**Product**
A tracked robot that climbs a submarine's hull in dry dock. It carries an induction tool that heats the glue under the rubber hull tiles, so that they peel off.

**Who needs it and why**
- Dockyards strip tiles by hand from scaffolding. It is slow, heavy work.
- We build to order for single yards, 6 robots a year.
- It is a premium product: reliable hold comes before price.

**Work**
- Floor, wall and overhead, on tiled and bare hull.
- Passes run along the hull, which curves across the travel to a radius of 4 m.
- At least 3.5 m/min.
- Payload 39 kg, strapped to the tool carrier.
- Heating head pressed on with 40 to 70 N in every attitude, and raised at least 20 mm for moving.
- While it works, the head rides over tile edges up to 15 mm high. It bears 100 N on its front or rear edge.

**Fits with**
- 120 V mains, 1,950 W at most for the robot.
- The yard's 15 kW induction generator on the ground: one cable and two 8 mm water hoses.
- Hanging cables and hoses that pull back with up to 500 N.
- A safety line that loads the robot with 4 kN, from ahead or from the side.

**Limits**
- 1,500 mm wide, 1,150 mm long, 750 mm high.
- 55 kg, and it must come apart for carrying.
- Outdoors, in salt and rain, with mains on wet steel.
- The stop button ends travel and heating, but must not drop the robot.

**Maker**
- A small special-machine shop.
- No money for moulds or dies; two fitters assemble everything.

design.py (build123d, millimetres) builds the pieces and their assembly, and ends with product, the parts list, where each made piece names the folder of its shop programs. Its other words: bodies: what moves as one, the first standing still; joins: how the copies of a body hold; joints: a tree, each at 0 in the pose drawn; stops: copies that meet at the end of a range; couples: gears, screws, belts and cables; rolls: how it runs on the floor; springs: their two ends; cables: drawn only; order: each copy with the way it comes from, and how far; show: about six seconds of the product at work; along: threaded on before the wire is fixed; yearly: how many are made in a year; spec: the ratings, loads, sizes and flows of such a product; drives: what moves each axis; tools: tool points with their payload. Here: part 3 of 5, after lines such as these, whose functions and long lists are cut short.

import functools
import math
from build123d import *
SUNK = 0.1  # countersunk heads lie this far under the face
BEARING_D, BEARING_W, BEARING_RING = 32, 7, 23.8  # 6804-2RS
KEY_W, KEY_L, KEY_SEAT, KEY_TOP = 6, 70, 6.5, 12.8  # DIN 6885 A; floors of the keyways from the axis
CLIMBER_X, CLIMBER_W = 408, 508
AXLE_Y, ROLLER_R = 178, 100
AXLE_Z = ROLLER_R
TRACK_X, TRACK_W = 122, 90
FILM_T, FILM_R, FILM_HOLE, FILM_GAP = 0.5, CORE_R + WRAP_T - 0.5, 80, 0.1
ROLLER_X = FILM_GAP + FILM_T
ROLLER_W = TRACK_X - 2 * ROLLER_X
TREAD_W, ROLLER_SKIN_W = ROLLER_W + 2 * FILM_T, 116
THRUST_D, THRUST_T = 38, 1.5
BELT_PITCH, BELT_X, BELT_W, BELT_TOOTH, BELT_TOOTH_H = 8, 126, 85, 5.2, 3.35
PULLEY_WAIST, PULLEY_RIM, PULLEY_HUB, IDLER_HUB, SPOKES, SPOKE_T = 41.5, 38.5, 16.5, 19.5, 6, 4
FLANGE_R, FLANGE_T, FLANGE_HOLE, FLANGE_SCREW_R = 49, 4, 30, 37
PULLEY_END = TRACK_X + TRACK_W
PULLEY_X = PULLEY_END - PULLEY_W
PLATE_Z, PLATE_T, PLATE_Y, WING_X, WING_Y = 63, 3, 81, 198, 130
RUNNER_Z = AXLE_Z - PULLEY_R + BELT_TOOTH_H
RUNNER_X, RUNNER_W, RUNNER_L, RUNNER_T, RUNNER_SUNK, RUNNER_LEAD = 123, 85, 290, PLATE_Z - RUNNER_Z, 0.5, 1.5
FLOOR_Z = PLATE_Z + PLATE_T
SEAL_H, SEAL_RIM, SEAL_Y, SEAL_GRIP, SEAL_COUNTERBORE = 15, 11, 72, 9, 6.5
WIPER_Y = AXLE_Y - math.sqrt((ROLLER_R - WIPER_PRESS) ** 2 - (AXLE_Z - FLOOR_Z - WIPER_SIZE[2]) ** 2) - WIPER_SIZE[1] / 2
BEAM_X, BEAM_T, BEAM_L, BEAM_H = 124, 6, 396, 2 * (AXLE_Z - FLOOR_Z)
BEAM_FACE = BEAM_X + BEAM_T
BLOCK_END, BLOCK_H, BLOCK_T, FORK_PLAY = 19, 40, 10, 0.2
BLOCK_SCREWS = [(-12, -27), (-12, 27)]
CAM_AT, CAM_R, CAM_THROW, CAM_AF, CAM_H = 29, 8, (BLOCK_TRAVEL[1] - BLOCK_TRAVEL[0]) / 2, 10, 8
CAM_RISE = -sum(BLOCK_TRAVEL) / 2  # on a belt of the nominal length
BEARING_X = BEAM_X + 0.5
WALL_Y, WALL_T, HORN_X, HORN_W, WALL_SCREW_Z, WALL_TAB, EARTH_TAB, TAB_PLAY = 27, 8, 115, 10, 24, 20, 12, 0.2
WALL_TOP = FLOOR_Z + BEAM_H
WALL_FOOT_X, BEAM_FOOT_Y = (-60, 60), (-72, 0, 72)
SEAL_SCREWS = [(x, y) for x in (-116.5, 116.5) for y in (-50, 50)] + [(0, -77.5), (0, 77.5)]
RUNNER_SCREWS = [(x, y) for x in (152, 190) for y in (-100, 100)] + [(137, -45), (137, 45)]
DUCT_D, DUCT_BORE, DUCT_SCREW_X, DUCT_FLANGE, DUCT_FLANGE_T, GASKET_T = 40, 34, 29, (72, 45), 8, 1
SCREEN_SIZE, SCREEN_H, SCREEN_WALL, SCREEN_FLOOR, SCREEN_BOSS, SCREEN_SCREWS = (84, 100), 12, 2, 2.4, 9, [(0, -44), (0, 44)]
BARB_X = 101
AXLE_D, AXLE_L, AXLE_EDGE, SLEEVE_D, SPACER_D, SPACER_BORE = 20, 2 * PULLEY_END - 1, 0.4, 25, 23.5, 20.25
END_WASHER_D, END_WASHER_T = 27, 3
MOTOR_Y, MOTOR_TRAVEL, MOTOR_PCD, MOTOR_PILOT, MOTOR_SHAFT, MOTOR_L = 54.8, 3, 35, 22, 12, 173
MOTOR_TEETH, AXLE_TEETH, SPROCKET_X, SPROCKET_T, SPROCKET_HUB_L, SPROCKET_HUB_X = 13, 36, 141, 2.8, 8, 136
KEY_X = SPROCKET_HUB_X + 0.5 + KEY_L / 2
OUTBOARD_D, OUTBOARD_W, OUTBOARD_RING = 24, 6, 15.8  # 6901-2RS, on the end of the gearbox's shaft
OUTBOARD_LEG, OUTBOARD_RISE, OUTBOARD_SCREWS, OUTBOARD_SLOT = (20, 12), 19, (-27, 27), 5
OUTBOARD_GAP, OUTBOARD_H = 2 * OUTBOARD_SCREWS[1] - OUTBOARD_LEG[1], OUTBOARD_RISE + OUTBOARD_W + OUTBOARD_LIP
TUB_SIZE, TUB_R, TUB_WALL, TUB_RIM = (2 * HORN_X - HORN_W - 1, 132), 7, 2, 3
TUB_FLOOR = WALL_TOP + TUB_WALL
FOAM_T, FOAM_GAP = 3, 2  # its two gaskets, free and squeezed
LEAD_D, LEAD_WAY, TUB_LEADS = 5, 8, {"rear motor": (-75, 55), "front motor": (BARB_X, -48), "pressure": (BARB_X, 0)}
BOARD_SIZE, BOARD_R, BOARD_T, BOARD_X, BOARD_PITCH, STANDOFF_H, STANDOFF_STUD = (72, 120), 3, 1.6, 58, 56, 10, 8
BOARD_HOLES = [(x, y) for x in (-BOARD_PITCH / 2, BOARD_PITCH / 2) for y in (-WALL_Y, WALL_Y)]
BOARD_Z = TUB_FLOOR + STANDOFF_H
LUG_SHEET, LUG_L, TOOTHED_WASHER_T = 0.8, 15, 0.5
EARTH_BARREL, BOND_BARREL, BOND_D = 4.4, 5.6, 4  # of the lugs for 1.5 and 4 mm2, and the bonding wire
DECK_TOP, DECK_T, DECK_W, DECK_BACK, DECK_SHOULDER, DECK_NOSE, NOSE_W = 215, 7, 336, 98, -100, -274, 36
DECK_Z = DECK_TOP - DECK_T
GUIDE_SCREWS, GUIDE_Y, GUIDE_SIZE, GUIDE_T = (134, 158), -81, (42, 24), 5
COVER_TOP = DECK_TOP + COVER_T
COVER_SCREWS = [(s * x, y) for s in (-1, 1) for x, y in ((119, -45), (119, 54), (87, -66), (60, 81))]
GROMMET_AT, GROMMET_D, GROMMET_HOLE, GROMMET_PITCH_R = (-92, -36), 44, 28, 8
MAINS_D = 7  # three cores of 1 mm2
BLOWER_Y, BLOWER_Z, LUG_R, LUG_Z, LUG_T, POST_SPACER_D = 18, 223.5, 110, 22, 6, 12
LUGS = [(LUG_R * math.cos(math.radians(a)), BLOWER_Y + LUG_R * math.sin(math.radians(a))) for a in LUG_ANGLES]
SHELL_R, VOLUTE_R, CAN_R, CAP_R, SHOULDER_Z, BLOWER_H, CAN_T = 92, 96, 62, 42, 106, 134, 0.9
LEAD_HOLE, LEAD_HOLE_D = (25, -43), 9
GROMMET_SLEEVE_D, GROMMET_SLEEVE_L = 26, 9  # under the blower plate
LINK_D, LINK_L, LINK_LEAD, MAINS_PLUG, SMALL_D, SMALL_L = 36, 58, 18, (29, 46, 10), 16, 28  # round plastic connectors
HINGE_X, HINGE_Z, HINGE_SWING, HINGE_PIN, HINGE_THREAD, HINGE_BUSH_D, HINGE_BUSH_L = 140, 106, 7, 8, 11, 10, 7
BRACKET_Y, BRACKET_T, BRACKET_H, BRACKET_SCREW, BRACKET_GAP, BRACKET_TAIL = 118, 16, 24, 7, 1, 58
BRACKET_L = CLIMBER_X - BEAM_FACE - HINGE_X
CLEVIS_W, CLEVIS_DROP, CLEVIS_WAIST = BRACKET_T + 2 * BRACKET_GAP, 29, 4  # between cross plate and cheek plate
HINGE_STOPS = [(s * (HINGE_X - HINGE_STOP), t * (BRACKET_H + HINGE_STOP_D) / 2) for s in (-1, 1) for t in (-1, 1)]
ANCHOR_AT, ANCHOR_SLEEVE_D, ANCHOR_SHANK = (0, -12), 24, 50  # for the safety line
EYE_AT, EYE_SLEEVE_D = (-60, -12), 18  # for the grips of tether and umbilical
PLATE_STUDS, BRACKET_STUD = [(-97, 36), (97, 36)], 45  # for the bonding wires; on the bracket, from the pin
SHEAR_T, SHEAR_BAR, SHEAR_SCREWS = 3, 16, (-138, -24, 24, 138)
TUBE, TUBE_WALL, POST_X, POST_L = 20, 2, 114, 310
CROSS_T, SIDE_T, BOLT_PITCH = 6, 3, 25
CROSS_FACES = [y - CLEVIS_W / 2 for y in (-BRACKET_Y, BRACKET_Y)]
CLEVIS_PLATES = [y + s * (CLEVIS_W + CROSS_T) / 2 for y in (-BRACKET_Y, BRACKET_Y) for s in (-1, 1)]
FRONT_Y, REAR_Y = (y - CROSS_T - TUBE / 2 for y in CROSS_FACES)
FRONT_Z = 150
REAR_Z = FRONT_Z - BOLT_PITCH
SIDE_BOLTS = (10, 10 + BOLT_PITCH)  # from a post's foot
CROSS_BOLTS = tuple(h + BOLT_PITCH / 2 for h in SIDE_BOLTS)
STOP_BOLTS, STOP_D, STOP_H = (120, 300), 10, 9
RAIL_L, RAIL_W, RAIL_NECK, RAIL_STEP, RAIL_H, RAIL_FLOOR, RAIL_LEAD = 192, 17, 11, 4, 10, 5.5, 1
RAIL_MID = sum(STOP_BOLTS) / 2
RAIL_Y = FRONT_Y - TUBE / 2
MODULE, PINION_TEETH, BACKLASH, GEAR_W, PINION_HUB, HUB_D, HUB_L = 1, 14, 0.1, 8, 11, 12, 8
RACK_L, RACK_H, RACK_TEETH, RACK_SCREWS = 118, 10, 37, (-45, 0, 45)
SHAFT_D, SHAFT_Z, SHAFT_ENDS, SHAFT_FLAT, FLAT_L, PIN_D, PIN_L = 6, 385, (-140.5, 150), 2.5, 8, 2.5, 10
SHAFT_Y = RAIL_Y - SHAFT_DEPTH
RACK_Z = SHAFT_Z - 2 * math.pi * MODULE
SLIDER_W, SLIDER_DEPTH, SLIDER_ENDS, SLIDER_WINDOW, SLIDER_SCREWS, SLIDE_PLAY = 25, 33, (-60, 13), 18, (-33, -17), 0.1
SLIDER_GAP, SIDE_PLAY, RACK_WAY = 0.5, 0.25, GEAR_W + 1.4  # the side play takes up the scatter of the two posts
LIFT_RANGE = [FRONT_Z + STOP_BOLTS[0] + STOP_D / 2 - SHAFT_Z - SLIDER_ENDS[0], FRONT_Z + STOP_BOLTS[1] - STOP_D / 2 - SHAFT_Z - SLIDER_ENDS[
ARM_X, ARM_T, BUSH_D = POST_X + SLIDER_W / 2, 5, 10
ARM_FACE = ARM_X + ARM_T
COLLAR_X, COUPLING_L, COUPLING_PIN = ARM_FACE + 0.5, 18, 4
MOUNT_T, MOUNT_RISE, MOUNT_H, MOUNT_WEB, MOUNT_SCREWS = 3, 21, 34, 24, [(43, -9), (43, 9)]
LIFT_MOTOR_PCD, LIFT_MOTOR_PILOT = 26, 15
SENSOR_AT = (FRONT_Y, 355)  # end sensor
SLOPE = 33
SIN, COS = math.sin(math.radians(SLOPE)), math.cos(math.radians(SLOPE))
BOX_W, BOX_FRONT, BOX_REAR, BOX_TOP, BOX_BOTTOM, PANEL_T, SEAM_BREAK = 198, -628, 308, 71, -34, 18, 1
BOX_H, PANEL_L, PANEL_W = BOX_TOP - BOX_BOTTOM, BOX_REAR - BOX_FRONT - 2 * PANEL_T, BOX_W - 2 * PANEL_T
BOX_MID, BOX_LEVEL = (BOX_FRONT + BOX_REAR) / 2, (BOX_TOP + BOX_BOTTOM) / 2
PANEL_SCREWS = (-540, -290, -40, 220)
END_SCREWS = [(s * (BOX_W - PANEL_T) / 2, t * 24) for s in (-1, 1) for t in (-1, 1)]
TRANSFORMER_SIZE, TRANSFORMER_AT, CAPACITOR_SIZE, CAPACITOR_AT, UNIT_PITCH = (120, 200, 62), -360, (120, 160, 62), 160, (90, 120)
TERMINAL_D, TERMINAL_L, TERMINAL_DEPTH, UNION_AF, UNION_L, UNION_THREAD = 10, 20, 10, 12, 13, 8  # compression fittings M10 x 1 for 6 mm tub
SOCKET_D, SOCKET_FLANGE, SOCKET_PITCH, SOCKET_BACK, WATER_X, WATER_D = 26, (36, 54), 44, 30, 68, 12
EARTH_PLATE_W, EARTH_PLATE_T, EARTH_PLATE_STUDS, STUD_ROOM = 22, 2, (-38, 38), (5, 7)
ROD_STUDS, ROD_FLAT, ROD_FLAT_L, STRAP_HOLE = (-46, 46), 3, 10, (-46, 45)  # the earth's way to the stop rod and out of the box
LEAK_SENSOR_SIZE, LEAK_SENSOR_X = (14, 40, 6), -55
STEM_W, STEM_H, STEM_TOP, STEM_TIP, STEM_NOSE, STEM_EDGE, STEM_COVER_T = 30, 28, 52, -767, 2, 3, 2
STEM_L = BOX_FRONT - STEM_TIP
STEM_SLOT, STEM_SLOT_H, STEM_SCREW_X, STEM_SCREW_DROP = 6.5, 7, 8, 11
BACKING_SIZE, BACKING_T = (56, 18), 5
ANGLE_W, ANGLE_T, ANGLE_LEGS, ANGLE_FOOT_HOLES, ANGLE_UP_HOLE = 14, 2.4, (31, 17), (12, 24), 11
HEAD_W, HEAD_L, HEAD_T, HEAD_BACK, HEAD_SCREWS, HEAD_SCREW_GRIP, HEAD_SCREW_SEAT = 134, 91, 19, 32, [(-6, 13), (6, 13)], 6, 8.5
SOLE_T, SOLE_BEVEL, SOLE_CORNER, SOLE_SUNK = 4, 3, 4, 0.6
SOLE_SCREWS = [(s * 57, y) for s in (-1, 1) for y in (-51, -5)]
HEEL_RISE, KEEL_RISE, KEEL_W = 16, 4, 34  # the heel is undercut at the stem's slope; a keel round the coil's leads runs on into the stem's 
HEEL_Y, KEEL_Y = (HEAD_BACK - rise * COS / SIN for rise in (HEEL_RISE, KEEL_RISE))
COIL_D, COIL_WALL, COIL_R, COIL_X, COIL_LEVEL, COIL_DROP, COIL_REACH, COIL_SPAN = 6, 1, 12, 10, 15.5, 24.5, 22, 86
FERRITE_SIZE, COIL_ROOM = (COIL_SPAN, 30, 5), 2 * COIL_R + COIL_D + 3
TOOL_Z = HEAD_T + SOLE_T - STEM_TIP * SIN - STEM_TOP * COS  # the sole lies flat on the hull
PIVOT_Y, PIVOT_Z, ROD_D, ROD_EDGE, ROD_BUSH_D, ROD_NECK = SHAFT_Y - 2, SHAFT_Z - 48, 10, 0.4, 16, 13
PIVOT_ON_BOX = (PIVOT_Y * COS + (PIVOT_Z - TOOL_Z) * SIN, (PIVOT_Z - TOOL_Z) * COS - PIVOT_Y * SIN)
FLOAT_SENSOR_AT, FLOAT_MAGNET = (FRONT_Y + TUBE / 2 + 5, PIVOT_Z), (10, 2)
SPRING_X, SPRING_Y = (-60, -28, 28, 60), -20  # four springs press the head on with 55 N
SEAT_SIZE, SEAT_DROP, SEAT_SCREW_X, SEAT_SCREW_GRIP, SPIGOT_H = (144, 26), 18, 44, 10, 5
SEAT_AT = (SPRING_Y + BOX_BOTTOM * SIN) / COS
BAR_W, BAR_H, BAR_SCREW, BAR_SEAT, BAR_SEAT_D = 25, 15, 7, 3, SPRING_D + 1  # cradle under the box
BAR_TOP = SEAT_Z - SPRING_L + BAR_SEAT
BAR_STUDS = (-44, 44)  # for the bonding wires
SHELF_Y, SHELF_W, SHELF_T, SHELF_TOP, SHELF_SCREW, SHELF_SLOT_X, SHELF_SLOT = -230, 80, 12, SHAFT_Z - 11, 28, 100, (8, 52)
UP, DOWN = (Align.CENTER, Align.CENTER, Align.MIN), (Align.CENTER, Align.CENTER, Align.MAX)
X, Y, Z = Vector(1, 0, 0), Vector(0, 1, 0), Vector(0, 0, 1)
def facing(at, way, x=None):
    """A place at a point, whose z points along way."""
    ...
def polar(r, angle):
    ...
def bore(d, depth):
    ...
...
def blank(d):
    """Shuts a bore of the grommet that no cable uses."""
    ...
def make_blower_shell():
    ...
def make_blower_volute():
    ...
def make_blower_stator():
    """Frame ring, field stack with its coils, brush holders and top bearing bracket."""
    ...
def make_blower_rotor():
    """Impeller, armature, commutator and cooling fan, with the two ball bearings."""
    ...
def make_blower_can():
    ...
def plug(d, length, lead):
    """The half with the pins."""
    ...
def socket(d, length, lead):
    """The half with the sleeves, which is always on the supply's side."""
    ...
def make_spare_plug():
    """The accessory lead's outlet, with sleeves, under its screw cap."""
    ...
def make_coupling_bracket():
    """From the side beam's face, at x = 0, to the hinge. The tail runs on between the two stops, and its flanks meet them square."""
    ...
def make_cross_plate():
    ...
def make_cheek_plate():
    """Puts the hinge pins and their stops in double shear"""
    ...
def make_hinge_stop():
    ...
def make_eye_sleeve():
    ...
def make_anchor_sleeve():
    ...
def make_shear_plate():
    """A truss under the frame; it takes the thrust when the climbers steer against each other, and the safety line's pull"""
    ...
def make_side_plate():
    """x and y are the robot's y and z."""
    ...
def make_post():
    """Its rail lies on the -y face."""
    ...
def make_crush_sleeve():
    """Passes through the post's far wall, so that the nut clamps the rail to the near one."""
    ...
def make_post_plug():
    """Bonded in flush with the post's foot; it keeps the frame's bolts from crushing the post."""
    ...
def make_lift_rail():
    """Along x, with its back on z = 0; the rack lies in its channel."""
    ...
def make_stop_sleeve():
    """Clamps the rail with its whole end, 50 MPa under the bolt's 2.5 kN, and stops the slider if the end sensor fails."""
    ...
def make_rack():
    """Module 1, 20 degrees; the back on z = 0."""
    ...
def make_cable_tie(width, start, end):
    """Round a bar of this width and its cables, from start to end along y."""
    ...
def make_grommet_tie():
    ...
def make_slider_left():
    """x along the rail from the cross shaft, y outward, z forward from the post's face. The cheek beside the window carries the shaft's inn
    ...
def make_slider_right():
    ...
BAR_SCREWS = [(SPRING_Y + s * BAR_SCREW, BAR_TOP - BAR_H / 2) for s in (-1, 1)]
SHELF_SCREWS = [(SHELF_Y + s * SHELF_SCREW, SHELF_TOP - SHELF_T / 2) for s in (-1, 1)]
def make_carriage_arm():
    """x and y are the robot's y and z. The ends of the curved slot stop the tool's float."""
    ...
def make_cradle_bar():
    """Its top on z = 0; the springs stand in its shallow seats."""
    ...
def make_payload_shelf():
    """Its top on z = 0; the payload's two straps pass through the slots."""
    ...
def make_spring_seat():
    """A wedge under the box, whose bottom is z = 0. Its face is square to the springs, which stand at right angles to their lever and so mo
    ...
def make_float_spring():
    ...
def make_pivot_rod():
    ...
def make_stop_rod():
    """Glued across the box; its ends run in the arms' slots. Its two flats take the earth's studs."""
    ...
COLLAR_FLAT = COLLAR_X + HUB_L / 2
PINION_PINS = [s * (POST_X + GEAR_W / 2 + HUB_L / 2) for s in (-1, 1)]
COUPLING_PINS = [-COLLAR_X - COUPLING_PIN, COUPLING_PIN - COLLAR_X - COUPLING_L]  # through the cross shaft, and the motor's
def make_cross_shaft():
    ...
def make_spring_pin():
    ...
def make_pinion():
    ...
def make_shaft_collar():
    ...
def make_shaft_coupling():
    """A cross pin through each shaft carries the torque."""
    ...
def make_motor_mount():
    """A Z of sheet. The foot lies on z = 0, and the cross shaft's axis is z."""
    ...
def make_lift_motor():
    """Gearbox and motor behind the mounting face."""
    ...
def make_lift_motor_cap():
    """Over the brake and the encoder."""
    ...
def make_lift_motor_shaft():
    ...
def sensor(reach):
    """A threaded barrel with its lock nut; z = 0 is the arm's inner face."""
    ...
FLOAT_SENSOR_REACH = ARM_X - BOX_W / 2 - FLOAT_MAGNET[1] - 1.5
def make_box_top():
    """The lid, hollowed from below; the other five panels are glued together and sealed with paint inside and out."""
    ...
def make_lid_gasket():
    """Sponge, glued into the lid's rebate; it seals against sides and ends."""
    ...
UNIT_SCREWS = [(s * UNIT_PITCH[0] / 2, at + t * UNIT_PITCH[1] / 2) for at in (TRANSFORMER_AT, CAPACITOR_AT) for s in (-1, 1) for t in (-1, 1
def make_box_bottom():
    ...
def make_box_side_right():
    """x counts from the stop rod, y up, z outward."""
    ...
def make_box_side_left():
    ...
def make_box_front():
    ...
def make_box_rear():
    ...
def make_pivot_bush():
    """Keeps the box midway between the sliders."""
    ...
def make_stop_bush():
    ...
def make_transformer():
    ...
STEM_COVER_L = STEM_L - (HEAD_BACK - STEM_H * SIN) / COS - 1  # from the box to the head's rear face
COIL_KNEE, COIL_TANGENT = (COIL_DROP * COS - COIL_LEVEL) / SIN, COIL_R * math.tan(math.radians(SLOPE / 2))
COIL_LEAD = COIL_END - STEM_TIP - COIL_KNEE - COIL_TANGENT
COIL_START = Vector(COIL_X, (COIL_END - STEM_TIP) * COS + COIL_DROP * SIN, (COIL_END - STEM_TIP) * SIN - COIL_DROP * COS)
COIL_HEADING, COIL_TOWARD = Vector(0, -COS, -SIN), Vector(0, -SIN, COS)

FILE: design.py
COIL_ARM = COIL_SPAN / 2 - COIL_X - COIL_R
COIL_STEPS = [(COIL_LEAD, 0, SLOPE), (COIL_REACH, -90, 90), (COIL_ARM, 180, 180), (COIL_SPAN, 0, 180), (COIL_ARM, 180, 90), (COIL_REACH, 90, SLOPE), (COIL_LEAD, 0, 0)]
COIL_Y = COIL_KNEE * COS + COIL_DROP * SIN - COIL_TANGENT - COIL_REACH - 2 * COIL_R
HEAD_MID, HEAD_ROOF = HEAD_BACK - HEAD_L / 2, COIL_LEVEL - COIL_D / 2 - FERRITE_SIZE[2] - 0.5
LEAD_WAYS = [(36, COIL_Y, 0, COIL_LEVEL - 4), (28, -10, HEAD_BACK - 4, COIL_LEVEL - 4), (28, HEAD_BACK - 12, HEAD_BACK + 12, 4)]  # width, from, to, roof


def coil(outside, inside=0):
    at, heading, toward = COIL_START, COIL_HEADING, COIL_TOWARD
    with BuildPart() as tube:
        with BuildLine() as path:
            for feed, turn, bend in COIL_STEPS:
                at = Line(at, at + heading * feed) @ 1
                toward = toward.rotate(Axis((0, 0, 0), heading), turn)
                if bend:
                    axis, centre = Axis((0, 0, 0), heading.cross(toward)), at + toward * COIL_R
                    at = ThreePointArc(*[centre - toward.rotate(axis, a) * COIL_R for a in (0, bend / 2, bend)]) @ 1
                    heading, toward = heading.rotate(axis, bend), toward.rotate(axis, bend)
        with BuildSketch(Plane(COIL_START, z_dir=COIL_HEADING)):
            Circle(outside / 2)
            if inside:
                Circle(inside / 2, mode=Mode.SUBTRACT)
        sweep(path=path.wire())
    return tube.part


def make_induction_coil():
    """Dipped in insulating varnish, except for the ends in the fittings."""
    return coil(COIL_D, COIL_D - 2 * COIL_WALL)


# The head trails, so an edge that meets its heel swings the tool up into its float: with under 70 N of drag on the ramp, whatever the friction.
# A push on the toe would turn it into the hull instead, so the controller runs head first only while the end sensor finds the lift at its top.
def head_block():
    with BuildPart() as block:
        for width, foot, rise in ((HEAD_W, HEEL_Y, HEEL_RISE), (KEEL_W, KEEL_Y, KEEL_RISE)):
            with BuildSketch(Plane.YZ):
                Polygon((HEAD_BACK, 0), (HEAD_BACK - HEAD_L, 0), (HEAD_BACK - HEAD_L, -HEAD_T), (foot, -HEAD_T), (HEAD_BACK, rise - HEAD_T), align=None)
            extrude(amount=width / 2, both=True)
    return block.part


def coil_room():
    with BuildPart() as room:
        with BuildSketch(Plane.XY.offset(-HEAD_T)):
            with Locations((0, COIL_Y)):
                SlotCenterToCenter(COIL_SPAN, COIL_ROOM)
        extrude(amount=HEAD_T - HEAD_ROOF)
        for width, start, end, roof in LEAD_WAYS:
            with BuildSketch(Plane.XY.offset(-HEAD_T)):
                with Locations((0, (start + end) / 2)):
                    RectangleRounded(width, end - start, 4.5)
            extrude(amount=HEAD_T - roof)
    return room.part


def make_head():
    """The top face is z = 0, and the stem's tip lies on the origin."""
    with BuildPart() as head:
        add(head_block())
        add(coil_room(), mode=Mode.SUBTRACT)
        with Locations(*HEAD_SCREWS):
            bore(4, COIL_LEVEL)
        with Locations(*[facing((x, y, -HEAD_T), -Z) for x, y in SOLE_SCREWS]):
            tap(3, 8)
    return head.part


def make_ferrite():
    with BuildPart() as ferrite:
        Box(*FERRITE_SIZE, align=DOWN)
    return ferrite.part


def make_potting():
    """Holds the coil's turns apart, and keeps water and scale from them."""
    with BuildPart() as potting:
        add(coil_room())
        add(head_block(), mode=Mode.INTERSECT)
        add(coil(COIL_D + 0.06), mode=Mode.SUBTRACT)
        with Locations((0, COIL_Y, -HEAD_ROOF)):
            add(make_ferrite(), mode=Mode.SUBTRACT)
    return potting.part


def make_head_sole():
    """Is changed when worn. It is bevelled all round, and ends where the ramps of heel and keel begin."""
    half = [(HEAD_W / 2, HEAD_BACK - HEAD_L), (HEAD_W / 2, HEEL_Y), (KEEL_W / 2, HEEL_Y), (KEEL_W / 2, KEEL_Y)]
    with BuildPart() as sole:
        with BuildSketch() as outline:
            Polygon(*half, *[(-x, y) for x, y in half[::-1]], align=None)
            fillet([v for v in outline.vertices().group_by(Axis.Y)[1] if abs(v.X) < KEEL_W], SOLE_CORNER)
        extrude(amount=-SOLE_T)
        chamfer(sole.edges().group_by(Axis.Z)[0], SOLE_BEVEL)
        with Locations(*[facing((x, y, -SOLE_T), -Z) for x, y in SOLE_SCREWS]):
            countersink(3, SOLE_T, 2.24 * 3 + 2 * (SOLE_SUNK - SUNK))
    return sole.part


# ---------------------------------------------------------------- places

CLIMBERS = [Pos(s * CLIMBER_X, 0, 0) for s in (-1, 1)]
# The two sides of a climber are alike, half a turn apart; each drives the axle at its own +y. They count from the left.
SIDES = [climber * Rot(0, 0, turn) for climber in CLIMBERS for turn in (180, 0)]
BOTH, FLIP = (-1, 1), Rot(180, 0, 0)


def across(x, y=0, up=0):
    """A place on a climber's side, whose z points outward."""
    return facing((x, y, AXLE_Z + up), X, Y)


def each(frames, *places):
    return [frame * place for frame in frames for place in places]


def along(*heights):
    return [Pos(0, 0, z) for z in heights]


AXLES = each(SIDES, across(0, AXLE_Y))
AXLE_ENDS = each(AXLES, Pos(), FLIP)  # the driven end, then the idling one
IDLE_ENDS = AXLE_ENDS[1::2]
ROLLERS = each(AXLE_ENDS, Pos(0, 0, ROLLER_X))
ROLLER_ENDS = each(ROLLERS, Pos(), Pos(0, 0, ROLLER_W) * FLIP)
MOTORS = each(SIDES, across(BEAM_X, MOTOR_Y))
EARTHS = each(CLIMBERS, Pos(-BOARD_X, -WALL_Y, TUB_FLOOR))
BLOWERS = each(CLIMBERS, Pos(0, BLOWER_Y, BLOWER_Z))
BRACKETS = each(SIDES[1:3], *[facing((BEAM_FACE, s * BRACKET_Y + BRACKET_T / 2, HINGE_Z), -Y, X) for s in BOTH])
POSTS = [Pos(s * POST_X, y, z) for y, z in ((FRONT_Y, FRONT_Z), (REAR_Y, REAR_Z)) for s in BOTH]
# The rear posts carry the same rails and stops, without racks; nothing runs on them
RAILS = [post * facing(way * TUBE / 2 + Z * RAIL_MID, way, Z) for post, way in zip(POSTS, (-Y, -Y, Y, Y))]
STOPS = each(RAILS, *[Pos(h - RAIL_MID, 0, 0) for h in STOP_BOLTS])
SIDE_JOINTS = [post * facing(Z * h, X * s) for post, s in zip(POSTS, 2 * BOTH) for h in SIDE_BOLTS]
CROSS_JOINTS = each(POSTS, *[facing(Z * h, Y) for h in CROSS_BOLTS])
SHAFT = facing((0, SHAFT_Y, SHAFT_Z), X, Y)
LIFT_MOTOR = SHAFT * Pos(0, 0, -ARM_FACE - MOUNT_RISE)
TOOL = Pos(0, 0, TOOL_Z) * Rot(SLOPE, 0, 0)
STEM = TOOL * Pos(0, STEM_TIP, STEM_TOP)
HEAD = STEM * Rot(-SLOPE, 0, 0)
BOX_ENDS = [TOOL * facing((0, BOX_FRONT + PANEL_T, BOX_LEVEL), -Y, X), TOOL * facing((0, BOX_REAR - PANEL_T, BOX_LEVEL), Y, -X)]
SEATS = [Pos(x, SPRING_Y, BAR_TOP - BAR_SEAT) for x in SPRING_X]
SLIDERS = [facing((s * POST_X, RAIL_Y, SHAFT_Z), -Y, Z) for s in BOTH]
TERMINALS = [TOOL * facing((s * COIL_X, TRANSFORMER_AT - TRANSFORMER_SIZE[1] / 2, STEM_TOP - COIL_DROP), -Y, Z) for s in BOTH]

# Connectors hang on their leads: the cable clamp's place on its climber, and the way it points
LINKS = [CLIMBERS[0] * facing((13, -88, 274), (1, -0.04, 0), Y + X * 0.04), CLIMBERS[1] * facing((-129, -25, 307), (-97, -29, 67))]
BLOWER_LINKS = [CLIMBERS[0] * facing((-58, -67, 268), (33, 14, 42)), CLIMBERS[1] * facing((-40, -67, 275), (39, 11, 31))]

SPARE_PLUGS = [CLIMBERS[0] * facing((-78, -44, 277), (15, 19, 35)), CLIMBERS[1] * facing((-76, -44, 274), (21, 9, 31))]
TETHER_PLUG = CLIMBERS[0] * facing((-130, 62, 262), (-13, 43, -24))
MAINS_PLUG_AT = CLIMBERS[0] * facing((-100, 58, 283), (0, 40, -22))


def mate(place, length):
    """The other half of a connector."""
    return place * Pos(0, 0, 2 * length) * FLIP


def on_arms(points):
    return [facing((s * ARM_FACE, y, z), X * s) for s in BOTH for y, z in points]


def through_clevis(points, ends=BOTH):
    """Places in the middle of the front or rear clevis, whose z points away from the robot."""
    return [facing((x, s * BRACKET_Y, HINGE_Z + z), Y * s, X) for x, z in points for s in ends]


CLEVIS_FACE = CLEVIS_W / 2 + CROSS_T
HINGES, HINGE_STOP_BOLTS = through_clevis([(s * HINGE_X, 0) for s in BOTH]), through_clevis(HINGE_STOPS)
ANCHORS, EYE_BOLTS = through_clevis([ANCHOR_AT], [1]), through_clevis([EYE_AT], [1])

# Studs of the bonding wires, by the body that they are on; x points along the lug
BOND_STUDS = {
    **{f"{side} climber": [bracket * facing((BRACKET_L - BRACKET_STUD, BRACKET_H / 2, BRACKET_T / 2), Y, X)] for side, bracket in zip(("left", "right"), BRACKETS[1:3])},
    "frame": [facing((x, y, HINGE_Z + z), Y, Z) for y, (x, z) in zip((CROSS_FACES[1], CROSS_FACES[1], CROSS_FACES[0]), (*PLATE_STUDS, PLATE_STUDS[1]))],
    "carriage": [facing((x, SPRING_Y, BAR_TOP - BAR_H), -Z, Y * -s) for s, x in zip(BOTH, BAR_STUDS)],
    "tool": [
        *[TOOL * facing((x, 0, ROD_FLAT), Z, Y) for x in ROD_STUDS],
        *[TOOL * facing((x, BOX_REAR - PANEL_T - EARTH_PLATE_T, BOX_LEVEL), -Y, way) for x, way in zip(EARTH_PLATE_STUDS, (X, -Z))],
    ],
}
BONDS = [place for places in BOND_STUDS.values() for place in places]


def guide_screws(*which):
    return [CLIMBERS[c] * Pos(s * x, GUIDE_Y, DECK_TOP) for c, s, xs in which for x in xs]


AT = {
    "Sealing plate": each(CLIMBERS, Pos(0, 0, PLATE_Z)),
    "Seal frame": each(CLIMBERS, Pos(0, 0, PLATE_Z)),
    "Seal screw, thread lock": each(CLIMBERS, *[facing((x, y, PLATE_Z - SEAL_GRIP), -Z) for x, y in SEAL_SCREWS]),
    "Inlet screen": each(CLIMBERS, Pos(0, 0, PLATE_Z)),
    "Screen screw, nylon patch": each(CLIMBERS, *[facing((x, y, PLATE_Z - SCREEN_H), -Z) for x, y in SCREEN_SCREWS]),
    "Roller wiper": each(SIDES, Pos(0, WIPER_Y, FLOOR_Z)),
    "Belt runner": each(SIDES, facing((RUNNER_X, 0, PLATE_Z), -Z, X)),
    "Runner screw, thread lock": each(SIDES, *[facing((x, y, RUNNER_Z + RUNNER_SUNK), -Z) for x, y in RUNNER_SCREWS]),
    "Cross wall": each(CLIMBERS, *[facing((0, s * WALL_Y + WALL_T / 2, FLOOR_Z), -Y, X) for s in BOTH]),
    "Wall foot screw, thread lock": each(CLIMBERS, *[facing((x, s * WALL_Y, PLATE_Z), -Z) for s in BOTH for x in WALL_FOOT_X]),
    "Side beam": each(SIDES, across(BEAM_X)),
    "Beam screw, thread lock": each(SIDES, *[across(BEAM_FACE, s * WALL_Y, t * WALL_SCREW_Z) for s in BOTH for t in BOTH]),
    "Beam foot screw, thread lock": each(SIDES, *[facing((BEAM_X + BEAM_T / 2, y, PLATE_Z + SUNK), -Z) for y in BEAM_FOOT_Y]),
    "Duct gasket": each(CLIMBERS, Pos(0, 0, FLOOR_Z)),
    "Suction duct": each(CLIMBERS, Pos(0, 0, FLOOR_Z + GASKET_T)),
    "Duct insert": each(CLIMBERS, *[facing((s * DUCT_SCREW_X, 0, FLOOR_Z + GASKET_T), -Z) for s in BOTH]),
    "Duct screw": each(CLIMBERS, *[facing((s * DUCT_SCREW_X, 0, PLATE_Z), -Z) for s in BOTH]),
    "Pressure barb": each(CLIMBERS, Pos(BARB_X, 0, FLOOR_Z)),
    "Duct seal": each(CLIMBERS, Pos(0, 0, WALL_TOP - FOAM_GAP)),
    "Electrics tub": each(CLIMBERS, Pos(0, 0, WALL_TOP)),
    "Tub gasket": each(CLIMBERS, Pos(0, 0, DECK_Z - FOAM_GAP)),
    "Lead grommet": each(CLIMBERS, *[Pos(x, y, TUB_FLOOR) for x, y in TUB_LEADS.values()]),
    "Board standoff": each(CLIMBERS, *[Pos(BOARD_X + x, y, TUB_FLOOR) for x, y in BOARD_HOLES]),
    "Drive board": each(CLIMBERS, Pos(BOARD_X, 0, BOARD_Z)),
    "Board screw": each(CLIMBERS, *[Pos(BOARD_X + x, y, BOARD_Z + BOARD_T) for x, y in BOARD_HOLES]),
    "Mains terminal": each(CLIMBERS, Pos(-BOARD_X, WALL_Y, TUB_FLOOR)),
    "Terminal screw": each(CLIMBERS, *[Pos(s * BOARD_PITCH / 2 - BOARD_X, WALL_Y, TUB_FLOOR + 3) for s in BOTH]),
    "Earth washer": EARTHS,
    "Earth lug": each(EARTHS, *along(TOOTHED_WASHER_T)),
    "Earth stud": each(EARTHS, *along(TOOTHED_WASHER_T + LUG_SHEET)),
    "Track motor": MOTORS,
    "Track motor shaft": MOTORS,
    "Motor screw, thread lock": each(MOTORS, *[Pos(*polar(MOTOR_PCD / 2, 45 + 90 * k), BEAM_T) for k in range(4)]),
    "Motor sprocket": each(SIDES, across(SPROCKET_X, MOTOR_Y)),
    "Sprocket set screw, thread lock": each(SIDES, facing((SPROCKET_X - 5, MOTOR_Y, AXLE_Z + MOTOR_SHAFT / 2 + 4), Z)),
    "Chain": each(SIDES, across(SPROCKET_X + SPROCKET_T / 2, MOTOR_Y)),
    "Outboard bracket": each(MOTORS, *along(BEAM_T)),
    "Outboard bearing outer": each(MOTORS, *along(BEAM_T + OUTBOARD_RISE)),
    "Outboard bearing inner": each(MOTORS, *along(BEAM_T + OUTBOARD_RISE)),
    "Outboard washer": each(MOTORS, *[Pos(0, y, BEAM_T + OUTBOARD_H) for y in OUTBOARD_SCREWS]),
    "Outboard screw, thread lock": each(MOTORS, *[Pos(0, y, BEAM_T + OUTBOARD_H + 1) for y in OUTBOARD_SCREWS]),
    "Axle": AXLES,
    "Axle sleeve": each(AXLES, *along(-BEARING_X)),
    "Thrust washer": each(AXLE_ENDS, *along((TRACK_X + BEAM_X - THRUST_T) / 2)),
    "Bearing block": each(AXLE_ENDS, *along(BEAM_X)),
    "Axle bearing outer": each(AXLE_ENDS, *along(BEARING_X)),
    "Axle bearing inner": each(AXLE_ENDS, *along(BEARING_X)),
    "Block screw, thread lock": each(AXLE_ENDS, *[Pos(x, y, BEAM_X + BLOCK_T) for x, y in BLOCK_SCREWS]),
    "Tension cam": each(IDLE_ENDS, Pos(-CAM_AT, 0, BEAM_FACE) * Rot(0, 0, math.degrees(math.acos(CAM_RISE / CAM_THROW)))),
    "Cam screw, thread lock": each(IDLE_ENDS, Pos(-CAM_AT, 0, BEAM_FACE + CAM_H)),
    "Sprocket spacer": each(AXLES, *along(BEARING_X + BEARING_W)),
    "Key": each(AXLES, facing((0, KEY_SEAT, KEY_X), Y, Z)),
    "Axle sprocket": each(AXLES, *along(SPROCKET_HUB_X)),
    "Drive pulley": each(AXLES, *along(PULLEY_X)),
    "Pulley spacer": each(IDLE_ENDS, *along(BEARING_X + BEARING_W)),
    "Idler pulley": each(IDLE_ENDS, *along(PULLEY_X)),
    "Idler bearing outer": each(IDLE_ENDS, *along(PULLEY_X, PULLEY_END - BEARING_W)),
    "Idler bearing inner": each(IDLE_ENDS, *along(PULLEY_X, PULLEY_END - BEARING_W)),
    "Idler spacer": each(IDLE_ENDS, *along(PULLEY_X + BEARING_W)),
    "End washer": each(AXLE_ENDS, *along(PULLEY_END)),
    "Axle screw, thread lock": each(AXLE_ENDS, *along(PULLEY_END + END_WASHER_T)),
    "Pulley flange": each(AXLE_ENDS, *along(PULLEY_END)),
    "Flange screw, thread lock": each(AXLE_ENDS, *[Pos(*polar(FLANGE_SCREW_R, 30 + 60 * k), PULLEY_END + FLANGE_T) for k in range(SPOKES)]),
    "Roller core": ROLLERS,
    "Core disc": ROLLER_ENDS,
    "Roller foam inner": each(ROLLERS, Rot(0, 0, 90)),
    "Roller foam outer": each(ROLLERS, *along(-FILM_T)),
    "Roller skin": each(ROLLERS, Pos(0, 0, (ROLLER_W - ROLLER_SKIN_W) / 2) * Rot(0, 0, -90)),
    "Film ring": each(ROLLER_ENDS, *along(-FILM_T)),
    "Track belt": each(SIDES, across(BELT_X)),
    "Track foam inner": each(SIDES, across(TRACK_X) * Rot(0, 0, 180)),
    "Track foam outer": each(SIDES, across(TRACK_X)),
    "Track skin": each(SIDES, across(TRACK_X)),
    "Deck": each(CLIMBERS, Pos(0, 0, DECK_Z)),
    "Deck screw, thread lock": each(CLIMBERS, *[Pos(s * HORN_X, t * WALL_Y, DECK_TOP - SUNK) for s in BOTH for t in BOTH]),
    "Lug insert": each(CLIMBERS, *[Pos(x, y, DECK_Z) for x, y in LUGS]),
    "Track guide": each(CLIMBERS, *[Pos(s * sum(GUIDE_SCREWS) / 2, GUIDE_Y, DECK_Z - GUIDE_T) for s in BOTH]),
    "Guide cap screw": guide_screws((0, -1, GUIDE_SCREWS[1:]), (0, 1, GUIDE_SCREWS), (1, 1, GUIDE_SCREWS)),
    "Guide button screw": guide_screws((0, -1, GUIDE_SCREWS[:1]), (1, -1, GUIDE_SCREWS)),
    "Blower plate": each(CLIMBERS, Pos(0, 0, DECK_TOP)),
    "Plate screw": each(CLIMBERS, *[Pos(x, y, COVER_TOP - SUNK) for x, y in COVER_SCREWS]),
    "Grommet": each(CLIMBERS, Pos(*GROMMET_AT, COVER_TOP)),
    "Grommet tie": each(CLIMBERS, Pos(*GROMMET_AT, DECK_TOP - GROMMET_SLEEVE_L + 0.6)),
    **{f"{name.title()} blank": [CLIMBERS[1] * Pos(*GROMMET_AT, COVER_TOP + 5) * Pos(grommet_way(name))] for name in ("link", "lift")},
    "Blower gasket": each(CLIMBERS, Pos(0, BLOWER_Y, COVER_TOP)),
    "Front spacer": each(CLIMBERS, Pos(*LUGS[0], DECK_TOP)),
    "Rear spacer": each(CLIMBERS, *[Pos(x, y, COVER_TOP) for x, y in LUGS[1:]]),
    **{f"Blower {part}": BLOWERS for part in ("shell", "volute", "stator", "rotor", "can")},
    "Lug screw, thread lock": each(CLIMBERS, *[Pos(x, y, BLOWER_Z + LUG_Z + LUG_T) for x, y in LUGS]),
    "Can grommet": each(BLOWERS, Pos(*LEAD_HOLE, SHOULDER_Z)),
    "Link plug": [mate(LINKS[0], LINK_L), LINKS[1]],
    "Link socket": [LINKS[0], mate(LINKS[1], LINK_L)],
    "Blower plug": [mate(place, SMALL_L) for place in BLOWER_LINKS],
    "Blower socket": BLOWER_LINKS,
    "Accessory plug": SPARE_PLUGS,
    "Tether plug": [TETHER_PLUG],
    "Mains plug": [MAINS_PLUG_AT],
    "Coupling bracket": BRACKETS,
    "Bracket screw, thread lock": each(BRACKETS, *[facing((SUNK - BEAM_T, s * BRACKET_SCREW, BRACKET_T / 2), -X) for s in BOTH]),
    "Hinge bush": each(BRACKETS, facing((BRACKET_L, 0, 0), -Z), Pos(BRACKET_L, 0, BRACKET_T)),
    "Hinge pin, thread lock": each(HINGES, *along(-CLEVIS_FACE)),
    "Hinge nut": each(HINGES, FLIP * Pos(0, 0, CLEVIS_FACE)),
    "Hinge stop": each(HINGE_STOP_BOLTS, *along(-CLEVIS_W / 2)),
    "Stop bolt": each(HINGE_STOP_BOLTS, *along(CLEVIS_FACE)),
    "Stop nut": each(HINGE_STOP_BOLTS, FLIP * Pos(0, 0, CLEVIS_FACE)),
    "Eye sleeve": each(EYE_BOLTS, *along(-CLEVIS_W / 2)),
    "Eye bolt, thread lock": each(EYE_BOLTS, FLIP * Pos(0, 0, CLEVIS_FACE)),
    "Eye nut": each(EYE_BOLTS, *along(CLEVIS_FACE)),
    "Anchor sleeve": each(ANCHORS, *along(-CLEVIS_W / 2)),
    "Anchor bolt": each(ANCHORS, *along(CLEVIS_FACE)),
    "Anchor ring": each(ANCHORS, *along(CLEVIS_FACE)),
    "Anchor nut": each(ANCHORS, FLIP * Pos(0, 0, CLEVIS_FACE)),
    "Bond washer": BONDS,
    "Bond lug": each(BONDS, *along(TOOTHED_WASHER_T)),
    "Bond stud": each(BONDS, *along(TOOTHED_WASHER_T + LUG_SHEET)),
    "Cross plate": [facing((0, y, HINGE_Z), -Y, X) for y in CROSS_FACES],
    "Cheek plate": [facing((0, y + CLEVIS_W + CROSS_T, HINGE_Z), -Y, X) for y in CROSS_FACES],
    "Shear plate": [Pos(0, 0, HINGE_Z - CLEVIS_DROP - SHEAR_T)],
    "Shear screw, thread lock": [facing((x, y, HINGE_Z - CLEVIS_DROP - SHEAR_T), -Z) for x in SHEAR_SCREWS for y in CLEVIS_PLATES],
    "Side plate": [facing((x, 0, 0), X, Y) for x in (-POST_X - TUBE / 2 - SIDE_T, POST_X + TUBE / 2)],
    "Post": POSTS[:2] + each(POSTS[2:], Rot(0, 0, 180)),
    "Post plug": POSTS,
    "Crush sleeve": each(STOPS, FLIP * Pos(0, 0, TUBE_WALL)),
    "Cross bolt": each(CROSS_JOINTS, *along(TUBE / 2 + CROSS_T)),
    "Cross nut": each(CROSS_JOINTS, FLIP * Pos(0, 0, TUBE / 2)),
    "Side bolt": each(SIDE_JOINTS, *along(TUBE / 2 + SIDE_T)),
    "Side nut": each(SIDE_JOINTS, FLIP * Pos(0, 0, TUBE / 2)),
    "Lift rail": RAILS,
    "Stop sleeve": each(STOPS, *along(RAIL_H)),
    "Rail bolt": each(STOPS, *along(RAIL_H + STOP_H)),
    "Rail nut": each(STOPS, FLIP * Pos(0, 0, TUBE)),
    "Rack": each(RAILS[:2], Pos(RACK_Z - FRONT_Z - RAIL_MID, 0, RAIL_FLOOR)),
    "Rack screw, thread lock": each(RAILS[:2], *[facing((RACK_Z - FRONT_Z - RAIL_MID + x, 0, SUNK), -Z) for x in RACK_SCREWS]),
    # One shows its north pole and the other its south, so the sensor tells the two ends apart; it meets each at the stop
    "End magnet": [facing((-POST_X - TUBE / 2, SENSOR_AT[0], SENSOR_AT[1] + z), -X) for z in LIFT_RANGE],
    "Cable tie": [POSTS[0] * Pos(0, 0, POST_L - 4), POSTS[1] * Pos(0, 0, POST_L - 1) * Rot(0, 180, 0)],
    "Slider left": SLIDERS[:1],
    "Slider right": SLIDERS[1:],
    "Carriage arm": [facing((x, 0, 0), X, Y) for x in (-ARM_FACE, ARM_X)],
    "Slider screw": on_arms([(SHAFT_Y, SHAFT_Z + z) for z in SLIDER_SCREWS]),
    "Cradle bar": [Pos(0, SPRING_Y, BAR_TOP)],
    "Bar screw, thread lock": on_arms(BAR_SCREWS),
    "Payload shelf": [Pos(0, SHELF_Y, SHELF_TOP)],
    "Shelf screw, thread lock": on_arms(SHELF_SCREWS),
    "Float spring": SEATS,
    "Pivot rod": [facing((0, PIVOT_Y, PIVOT_Z), X)],
    "Pivot screw, thread lock": on_arms([(PIVOT_Y, PIVOT_Z)]),
    "Shaft bush": each([SHAFT], *along(-ARM_FACE, -POST_X + RACK_WAY / 2, ARM_X, POST_X - RACK_WAY / 2 - ARM_T)),
    "Cross shaft": [SHAFT],
    "Pinion": each([SHAFT * FLIP, SHAFT], *along(POST_X - GEAR_W / 2)),
    "Shaft collar": each([SHAFT], *along(COLLAR_X)),
    "Shaft coupling": each([SHAFT], *along(-COLLAR_X - COUPLING_L)),
    "Shaft set screw, thread lock": [SHAFT * facing((-SHAFT_FLAT - 4, 0, COLLAR_FLAT), -X)],
    "Pinion pin": each([SHAFT], *[facing((0, 0, z), -X) for z in PINION_PINS]),
    "Coupling pin": each([SHAFT], *[facing((0, 0, z), -X) for z in COUPLING_PINS]),
    "Motor mount": [SHAFT * FLIP * Pos(0, 0, ARM_FACE)],
    "Mount screw, thread lock": [SHAFT * FLIP * Pos(x, y, ARM_FACE + MOUNT_T) for x, y in MOUNT_SCREWS],
    "Lift motor": [LIFT_MOTOR],
    "Lift motor cap": [LIFT_MOTOR * Pos(0, 0, -70)],
    "Lift motor shaft": [LIFT_MOTOR],
    "Lift motor screw, thread lock": [LIFT_MOTOR * Pos(*polar(LIFT_MOTOR_PCD / 2, 45 + 90 * k), MOUNT_T) for k in range(4)],
    "End sensor": [facing((-ARM_X, *SENSOR_AT), -X)],
    "Float sensor": [facing((-ARM_X, *FLOAT_SENSOR_AT), -X)],
    "Box top": [TOOL * Pos(0, 0, BOX_TOP - PANEL_T)],
    "Lid gasket": [TOOL * Pos(0, 0, BOX_TOP - PANEL_T)],
    "Box bottom": [TOOL * Pos(0, 0, BOX_BOTTOM)],
    "Wire seal": [TOOL * Pos(*STRAP_HOLE, BOX_BOTTOM)],
    "Box side left": [TOOL * facing((-PANEL_W / 2, 0, 0), -X, -Y)],
    "Box side right": [TOOL * facing((PANEL_W / 2, 0, 0), X, Y)],
    "Box front": BOX_ENDS[:1],
    "Box rear": BOX_ENDS[1:],
    "Panel screw": [TOOL * facing((s * (BOX_W / 2 - SUNK), y, z), X * s) for z in (BOX_BOTTOM + PANEL_T / 2, BOX_TOP - PANEL_T / 2) for s in BOTH for y in PANEL_SCREWS],
    "End screw": each(BOX_ENDS, *[Pos(x, y, PANEL_T - SUNK) for x, y in END_SCREWS]),
    "Pivot bush": [TOOL * facing((s * BOX_W / 2, *PIVOT_ON_BOX), X * s) for s in BOTH],
    "Stop bush": [TOOL * facing((s * BOX_W / 2, 0, 0), X * s) for s in BOTH],
    "Stop rod": [TOOL * facing((0, 0, 0), X, Y)],
    # With the sole flat the sensor faces the magnet's rim, where the field changes fastest
    "Float magnet": [facing((-BOX_W / 2, FLOAT_SENSOR_AT[0], FLOAT_SENSOR_AT[1] + FLOAT_MAGNET[0] / 2), -X)],
    "Spring seat": [TOOL * Pos(0, SEAT_AT, BOX_BOTTOM)],
    "Seat screw": [TOOL * facing((s * SEAT_SCREW_X, SEAT_AT, BOX_BOTTOM - SEAT_SCREW_GRIP + SUNK), -Z) for s in BOTH],
    "Transformer": [TOOL * Pos(0, TRANSFORMER_AT, BOX_BOTTOM + PANEL_T)],
    "Coil terminal": TERMINALS,
    "Union nut": each(TERMINALS, *along(TERMINAL_L - UNION_THREAD)),
    "Terminal boot": TERMINALS,
    "Lead seal": each(BOX_ENDS[:1], *[Pos(s * COIL_X, STEM_TOP - COIL_DROP - BOX_LEVEL) for s in BOTH]),
    "Leak sensor": [TOOL * facing((LEAK_SENSOR_X, BOX_FRONT + PANEL_T, BOX_LEVEL), Y, X), TOOL * facing((LEAK_SENSOR_X, BOX_REAR - PANEL_T - 10, BOX_BOTTOM + PANEL_T), Z, Y)],
    "Capacitor bank": [TOOL * Pos(0, CAPACITOR_AT, BOX_BOTTOM + PANEL_T)],
    "Unit screw": [TOOL * facing((x, y, BOX_BOTTOM + SUNK), -Z) for x, y in UNIT_SCREWS],
    "Socket gasket": each(BOX_ENDS[1:], *along(PANEL_T)),
    "Power socket": each(BOX_ENDS[1:], *along(PANEL_T + GASKET_T)),
    "Socket screw": each(BOX_ENDS[1:], *[Pos(0, s * SOCKET_PITCH / 2, PANEL_T + GASKET_T + 3) for s in BOTH]),
    "Coupling seal": each(BOX_ENDS[1:], *[Pos(s * WATER_X, 0, PANEL_T) for s in BOTH]),
    "Water coupling": each(BOX_ENDS[1:], *[Pos(s * WATER_X, 0, PANEL_T + GASKET_T) for s in BOTH]),
    "Earth plate": each(BOX_ENDS[1:], FLIP),
    "Coupling nut": each(BOX_ENDS[1:], *[Pos(s * WATER_X, 0, -EARTH_PLATE_T) * FLIP for s in BOTH]),
    "Stem": [STEM],
    "Stem cover": [STEM * Pos(0, STEM_L - STEM_COVER_L / 2, -STEM_H - STEM_COVER_T)],
    "Stem backing": [STEM * facing((0, STEM_L + PANEL_T, -STEM_SCREW_DROP), Y, X)],
    "Stem screw": [STEM * facing((s * STEM_SCREW_X, STEM_L + PANEL_T + BACKING_T, -STEM_SCREW_DROP), Y) for s in BOTH],
    "Stem angle": [STEM * Pos(0, STEM_L, 0)],
    "Angle foot screw": [STEM * Pos(0, STEM_L - y, ANGLE_T) for y in ANGLE_FOOT_HOLES],
    "Angle screw": [STEM * facing((0, STEM_L - ANGLE_T, ANGLE_UP_HOLE), -Y)],
    "Head": [HEAD],
    "Head screw": [HEAD * Pos(x, y, HEAD_SCREW_GRIP) for x, y in HEAD_SCREWS],
    "Ferrite": [HEAD * Pos(0, COIL_Y, -HEAD_ROOF)],
    "Induction coil": [HEAD],
    "Potting": [HEAD],
    "Head sole": [HEAD * Pos(0, 0, -HEAD_T)],
    "Sole screw": [HEAD * facing((x, y, SOLE_SUNK - HEAD_T - SOLE_T), -Z) for x, y in SOLE_SCREWS],
}

if __name__ == "__main__":

    def copies(name, piece):
        return [place * piece for place in AT[name]]

    outer_ring, inner_ring = ring(BEARING_D, BEARING_RING + 0.1, BEARING_W), ring(BEARING_RING, AXLE_D, BEARING_W)
    assembly = Compound(children=[
        *copies("Sealing plate", make_sealing_plate()),  # Sealing plate
        *copies("Seal frame", make_seal_frame()),  # Seal frame
        *copies("Seal screw, thread lock", make_screw("cap", 3, 12)),  # Seal screw, thread lock
        *copies("Inlet screen", make_inlet_screen()),  # Inlet screen
        *copies("Screen screw, nylon patch", make_screw("button", 3, 16)),  # Screen screw, nylon patch
        *copies("Roller wiper", make_roller_wiper()),  # Roller wiper
        *copies("Belt runner", make_belt_runner()),  # Belt runner
        *copies("Runner screw, thread lock", make_screw("sunk", 3, 8)),  # Runner screw, thread lock
        *copies("Cross wall", make_cross_wall()),  # Cross wall
        *copies("Wall foot screw, thread lock", make_screw("button", 4, 10)),  # Wall foot screw, thread lock
        *copies("Side beam", make_side_beam()),  # Side beam
        *copies("Beam screw, thread lock", make_screw("button", 4, 16)),  # Beam screw, thread lock
        *copies("Beam foot screw, thread lock", make_screw("sunk", 3, 10)),  # Beam foot screw, thread lock
        *copies("Duct gasket", make_duct_gasket()),  # Duct gasket
        *copies("Suction duct", make_suction_duct()),  # Suction duct
        *copies("Duct insert", turned((2, 0), (2.5, 0), (2.5, -6), (2, -6))),  # Duct insert
        *copies("Duct screw", make_screw("button", 4, 10)),  # Duct screw
        *copies("Pressure barb", make_barb()),  # Pressure barb
        *copies("Duct seal", make_duct_seal()),  # Duct seal
        *copies("Electrics tub", make_electrics_tub()),  # Electrics tub
        *copies("Tub gasket", make_tub_gasket()),  # Tub gasket
        *copies("Lead grommet", grommet(LEAD_D, LEAD_WAY, TUB_WALL)),  # Lead grommet
        *copies("Board standoff", make_standoff()),  # Board standoff
        *copies("Drive board", make_drive_board()),  # Drive board
        *copies("Board screw", make_screw("button", 3, 6)),  # Board screw
        *copies("Mains terminal", make_mains_terminal()),  # Mains terminal
        *copies("Terminal screw", make_screw("cap", 3, 12)),  # Terminal screw
        *copies("Earth washer", ring(8, 4.3, TOOTHED_WASHER_T)),  # Earth washer
        *copies("Earth lug", ring_terminal(EARTH_BARREL)),  # Earth lug
        *copies("Earth stud", make_screw("button", 4, 8)),  # Earth stud
        *copies("Track motor", make_track_motor()),  # Track motor

        *copies("Track motor shaft", make_track_motor_shaft()),  # Track motor shaft
        *copies("Motor screw, thread lock", make_screw("button", 4, 12)),  # Motor screw, thread lock
        *copies("Motor sprocket", make_motor_sprocket()),  # Motor sprocket
        *copies("Sprocket set screw, thread lock", make_screw("set", 3, 4)),  # Sprocket set screw, thread lock
        *copies("Chain", make_chain()),  # Chain
        *copies("Outboard bracket", make_outboard_bracket()),  # Outboard bracket
        *copies("Outboard bearing outer", ring(OUTBOARD_D, OUTBOARD_RING + 0.1, OUTBOARD_W)),  # Outboard bearing outer
        *copies("Outboard bearing inner", ring(OUTBOARD_RING, MOTOR_SHAFT, OUTBOARD_W)),  # Outboard bearing inner
        *copies("Outboard washer", ring(12, 4.3, 1)),  # Outboard washer
        *copies("Outboard screw, thread lock", make_screw("cap", 4, 35)),  # Outboard screw, thread lock
        *copies("Axle", make_axle()),  # Axle
        *copies("Axle sleeve", make_axle_sleeve()),  # Axle sleeve
        *copies("Thrust washer", make_thrust_washer()),  # Thrust washer
        *copies("Bearing block", make_bearing_block()),  # Bearing block
        *copies("Axle bearing outer", outer_ring),  # Axle bearing outer
        *copies("Axle bearing inner", inner_ring),  # Axle bearing inner
        *copies("Block screw, thread lock", make_screw("button", 4, 10)),  # Block screw, thread lock
        *copies("Tension cam", make_tension_cam()),  # Tension cam
        *copies("Cam screw, thread lock", make_screw("cap", 5, 14)),  # Cam screw, thread lock
        *copies("Sprocket spacer", make_sprocket_spacer()),  # Sprocket spacer
        *copies("Key", make_key()),  # Key
        *copies("Axle sprocket", make_axle_sprocket()),  # Axle sprocket
        *copies("Drive pulley", make_drive_pulley()),  # Drive pulley
        *copies("Pulley spacer", make_pulley_spacer()),  # Pulley spacer
        *copies("Idler pulley", make_idler_pulley()),  # Idler pulley
        *copies("Idler bearing outer", outer_ring),  # Idler bearing outer
        *copies("Idler bearing inner", inner_ring),  # Idler bearing inner
        *copies("Idler spacer", make_idler_spacer()),  # Idler spacer
        *copies("End washer", make_end_washer()),  # End washer
        *copies("Axle screw, thread lock", make_screw("cap", 6, 16)),  # Axle screw, thread lock
        *copies("Pulley flange", make_pulley_flange()),  # Pulley flange
        *copies("Flange screw, thread lock", make_screw("button", 3, 12)),  # Flange screw, thread lock
        *copies("Roller core", make_roller_core()),  # Roller core
        *copies("Core disc", make_core_disc()),  # Core disc
        *copies("Roller foam inner", make_roller_foam_inner()),  # Roller foam inner
        *copies("Roller foam outer", make_roller_foam_outer()),  # Roller foam outer
        *copies("Roller skin", make_roller_skin()),  # Roller skin
        *copies("Film ring", make_film_ring()),  # Film ring
        *copies("Track belt", make_track_belt()),  # Track belt
        *copies("Track foam inner", make_track_foam_inner()),  # Track foam inner
        *copies("Track foam outer", make_track_foam_outer()),  # Track foam outer
        *copies("Track skin", make_track_skin()),  # Track skin
        *copies("Deck", make_deck()),  # Deck
        *copies("Deck screw, thread lock", make_screw("sunk", 5, 20)),  # Deck screw, thread lock
        *copies("Lug insert", make_lug_insert()),  # Lug insert
        *copies("Track guide", make_track_guide()),  # Track guide
        *copies("Guide cap screw", make_screw("cap", 5, 12)),  # Guide cap screw
        *copies("Guide button screw", make_screw("button", 5, 12)),  # Guide button screw
        *copies("Blower plate", make_blower_plate()),  # Blower plate
        *copies("Plate screw", make_screw("sunk", 3, 8)),  # Plate screw
        *copies("Grommet", make_grommet()),  # Grommet
        *copies("Grommet tie", make_grommet_tie()),  # Grommet tie
        *copies("Link blank", blank(MAINS_D)),  # Link blank
        *copies("Lift blank", blank(LEAD_D)),  # Lift blank
        *copies("Blower gasket", make_blower_gasket()),  # Blower gasket
        *copies("Front spacer", make_front_spacer()),  # Front spacer
        *copies("Rear spacer", make_rear_spacer()),  # Rear spacer
        *copies("Blower shell", make_blower_shell()),  # Blower shell
        *copies("Blower volute", make_blower_volute()),  # Blower volute
        *copies("Blower stator", make_blower_stator()),  # Blower stator
        *copies("Blower rotor", make_blower_rotor()),  # Blower rotor
        *copies("Blower can", make_blower_can()),  # Blower can
        *copies("Lug screw, thread lock", make_screw("button", 5, 45)),  # Lug screw, thread lock
        *copies("Can grommet", grommet(MAINS_D, LEAD_HOLE_D, CAN_T)),  # Can grommet
        *copies("Link plug", plug(LINK_D, LINK_L, LINK_LEAD)),  # Link plug
        *copies("Link socket", socket(LINK_D, LINK_L, LINK_LEAD)),  # Link socket
        *copies("Blower plug", plug(SMALL_D, SMALL_L, MAINS_D)),  # Blower plug
        *copies("Blower socket", socket(SMALL_D, SMALL_L, MAINS_D)),  # Blower socket
        *copies("Accessory plug", make_spare_plug()),  # Accessory plug
        *copies("Tether plug", plug(LINK_D, LINK_L, LINK_LEAD)),  # Tether plug
        *copies("Mains plug", plug(*MAINS_PLUG)),  # Mains plug
        *copies("Coupling bracket", make_coupling_bracket()),  # Coupling bracket
        *copies("Bracket screw, thread lock", make_screw("sunk", 6, 20)),  # Bracket screw, thread lock
        *copies("Hinge bush", make_hinge_bush()),  # Hinge bush
        *copies("Hinge pin, thread lock", make_shoulder_screw()),  # Hinge pin, thread lock
        *copies("Hinge nut", make_nut(6, 5.2, 1.8)),  # Hinge nut
        *copies("Hinge stop", make_hinge_stop()),  # Hinge stop
        *copies("Stop bolt", make_screw("cap", 6, 40)),  # Stop bolt
        *copies("Stop nut", make_nut(6, 5.2, 1.8)),  # Stop nut
        *copies("Eye sleeve", make_eye_sleeve()),  # Eye sleeve
        *copies("Eye bolt, thread lock", make_screw("hex", 10, 40)),  # Eye bolt, thread lock
        *copies("Eye nut", make_eye_nut()),  # Eye nut
        *copies("Anchor sleeve", make_anchor_sleeve()),  # Anchor sleeve
        *copies("Anchor bolt", make_anchor_bolt()),  # Anchor bolt
        *copies("Anchor ring", make_anchor_ring()),  # Anchor ring
        *copies("Anchor nut", make_nut(12, 10.8, 3.6)),  # Anchor nut
        *copies("Bond washer", ring(8, 4.3, TOOTHED_WASHER_T)),  # Bond washer
        *copies("Bond lug", ring_terminal(BOND_BARREL)),  # Bond lug
        *copies("Bond stud", make_screw("button", 4, 8)),  # Bond stud
        *copies("Cross plate", make_cross_plate()),  # Cross plate
        *copies("Cheek plate", make_cheek_plate()),  # Cheek plate
        *copies("Shear plate", make_shear_plate()),  # Shear plate
        *copies("Shear screw, thread lock", make_screw("button", 4, 10)),  # Shear screw, thread lock
        *copies("Side plate", make_side_plate()),  # Side plate
        *copies("Post", make_post()),  # Post
        *copies("Post plug", make_post_plug()),  # Post plug
        *copies("Crush sleeve", make_crush_sleeve()),  # Crush sleeve
        *copies("Cross bolt", make_screw("cap", 5, 35)),  # Cross bolt
        *copies("Cross nut", make_nut(5, 4.7, 1.5)),  # Cross nut
        *copies("Side bolt", make_screw("button", 5, 30)),  # Side bolt
        *copies("Side nut", make_nut(5, 4.7, 1.5)),  # Side nut
        *copies("Lift rail", make_lift_rail()),  # Lift rail
        *copies("Stop sleeve", make_stop_sleeve()),  # Stop sleeve
        *copies("Rail bolt", make_screw("cap", 4, 45)),  # Rail bolt
        *copies("Rail nut", make_nut(4, 3.2, 1.8)),  # Rail nut
        *copies("Rack", make_rack()),  # Rack
        *copies("Rack screw, thread lock", make_screw("sunk", 3, 10)),  # Rack screw, thread lock
        *copies("End magnet", magnet(6, 1)),  # End magnet
        *copies("Cable tie", make_cable_tie(TUBE, -TUBE / 2, TUBE / 2 + 30)),  # Cable tie
        *copies("Slider left", make_slider_left()),  # Slider left
        *copies("Slider right", make_slider_right()),  # Slider right
        *copies("Carriage arm", make_carriage_arm()),  # Carriage arm
        *copies("Slider screw", make_screw("button", 6, 25)),  # Slider screw
        *copies("Cradle bar", make_cradle_bar()),  # Cradle bar
        *copies("Bar screw, thread lock", make_screw("button", 5, 16)),  # Bar screw, thread lock
        *copies("Payload shelf", make_payload_shelf()),  # Payload shelf
        *copies("Shelf screw, thread lock", make_screw("button", 5, 16)),  # Shelf screw, thread lock
        *copies("Float spring", make_float_spring()),  # Float spring
        *copies("Pivot rod", make_pivot_rod()),  # Pivot rod
        *copies("Pivot screw, thread lock", make_screw("button", 6, 16)),  # Pivot screw, thread lock
        *copies("Shaft bush", ring(BUSH_D + 0.06, SHAFT_D + 0.08, ARM_T, 0.3)),  # Shaft bush
        *copies("Cross shaft", make_cross_shaft()),  # Cross shaft
        *copies("Pinion", make_pinion()),  # Pinion
        *copies("Shaft collar", make_shaft_collar()),  # Shaft collar
        *copies("Shaft coupling", make_shaft_coupling()),  # Shaft coupling
        *copies("Shaft set screw, thread lock", make_screw("set", 3, 4)),  # Shaft set screw, thread lock
        *copies("Pinion pin", make_spring_pin()),  # Pinion pin
        *copies("Coupling pin", make_spring_pin()),  # Coupling pin
        *copies("Motor mount", make_motor_mount()),  # Motor mount
        *copies("Mount screw, thread lock", make_screw("button", 4, 8)),  # Mount screw, thread lock
        *copies("Lift motor", make_lift_motor()),  # Lift motor
        *copies("Lift motor cap", make_lift_motor_cap()),  # Lift motor cap
        *copies("Lift motor shaft", make_lift_motor_shaft()),  # Lift motor shaft
        *copies("Lift motor screw, thread lock", make_screw("button", 3, 8)),  # Lift motor screw, thread lock
        *copies("End sensor", sensor(0)),  # End sensor
        *copies("Float sensor", sensor(FLOAT_SENSOR_REACH)),  # Float sensor
        *copies("Box top", make_box_top()),  # Box top
        *copies("Lid gasket", make_lid_gasket()),  # Lid gasket
        *copies("Box bottom", make_box_bottom()),  # Box bottom
        *copies("Wire seal", sealant(BOND_D)),  # Wire seal
        *copies("Box side left", make_box_side_left()),  # Box side left
        *copies("Box side right", make_box_side_right()),  # Box side right
        *copies("Box front", make_box_front()),  # Box front
        *copies("Box rear", make_box_rear()),  # Box rear
        *copies("Panel screw", make_screw("wood", 4, 40)),  # Panel screw
        *copies("End screw", make_screw("wood", 4, 40)),  # End screw
        *copies("Pivot bush", make_pivot_bush()),  # Pivot bush
        *copies("Stop bush", make_stop_bush()),  # Stop bush
        *copies("Stop rod", make_stop_rod()),  # Stop rod
        *copies("Float magnet", magnet(*FLOAT_MAGNET)),  # Float magnet
        *copies("Spring seat", make_spring_seat()),  # Spring seat
        *copies("Seat screw", make_screw("wood", 4, 25)),  # Seat screw
        *copies("Transformer", make_transformer()),  # Transformer
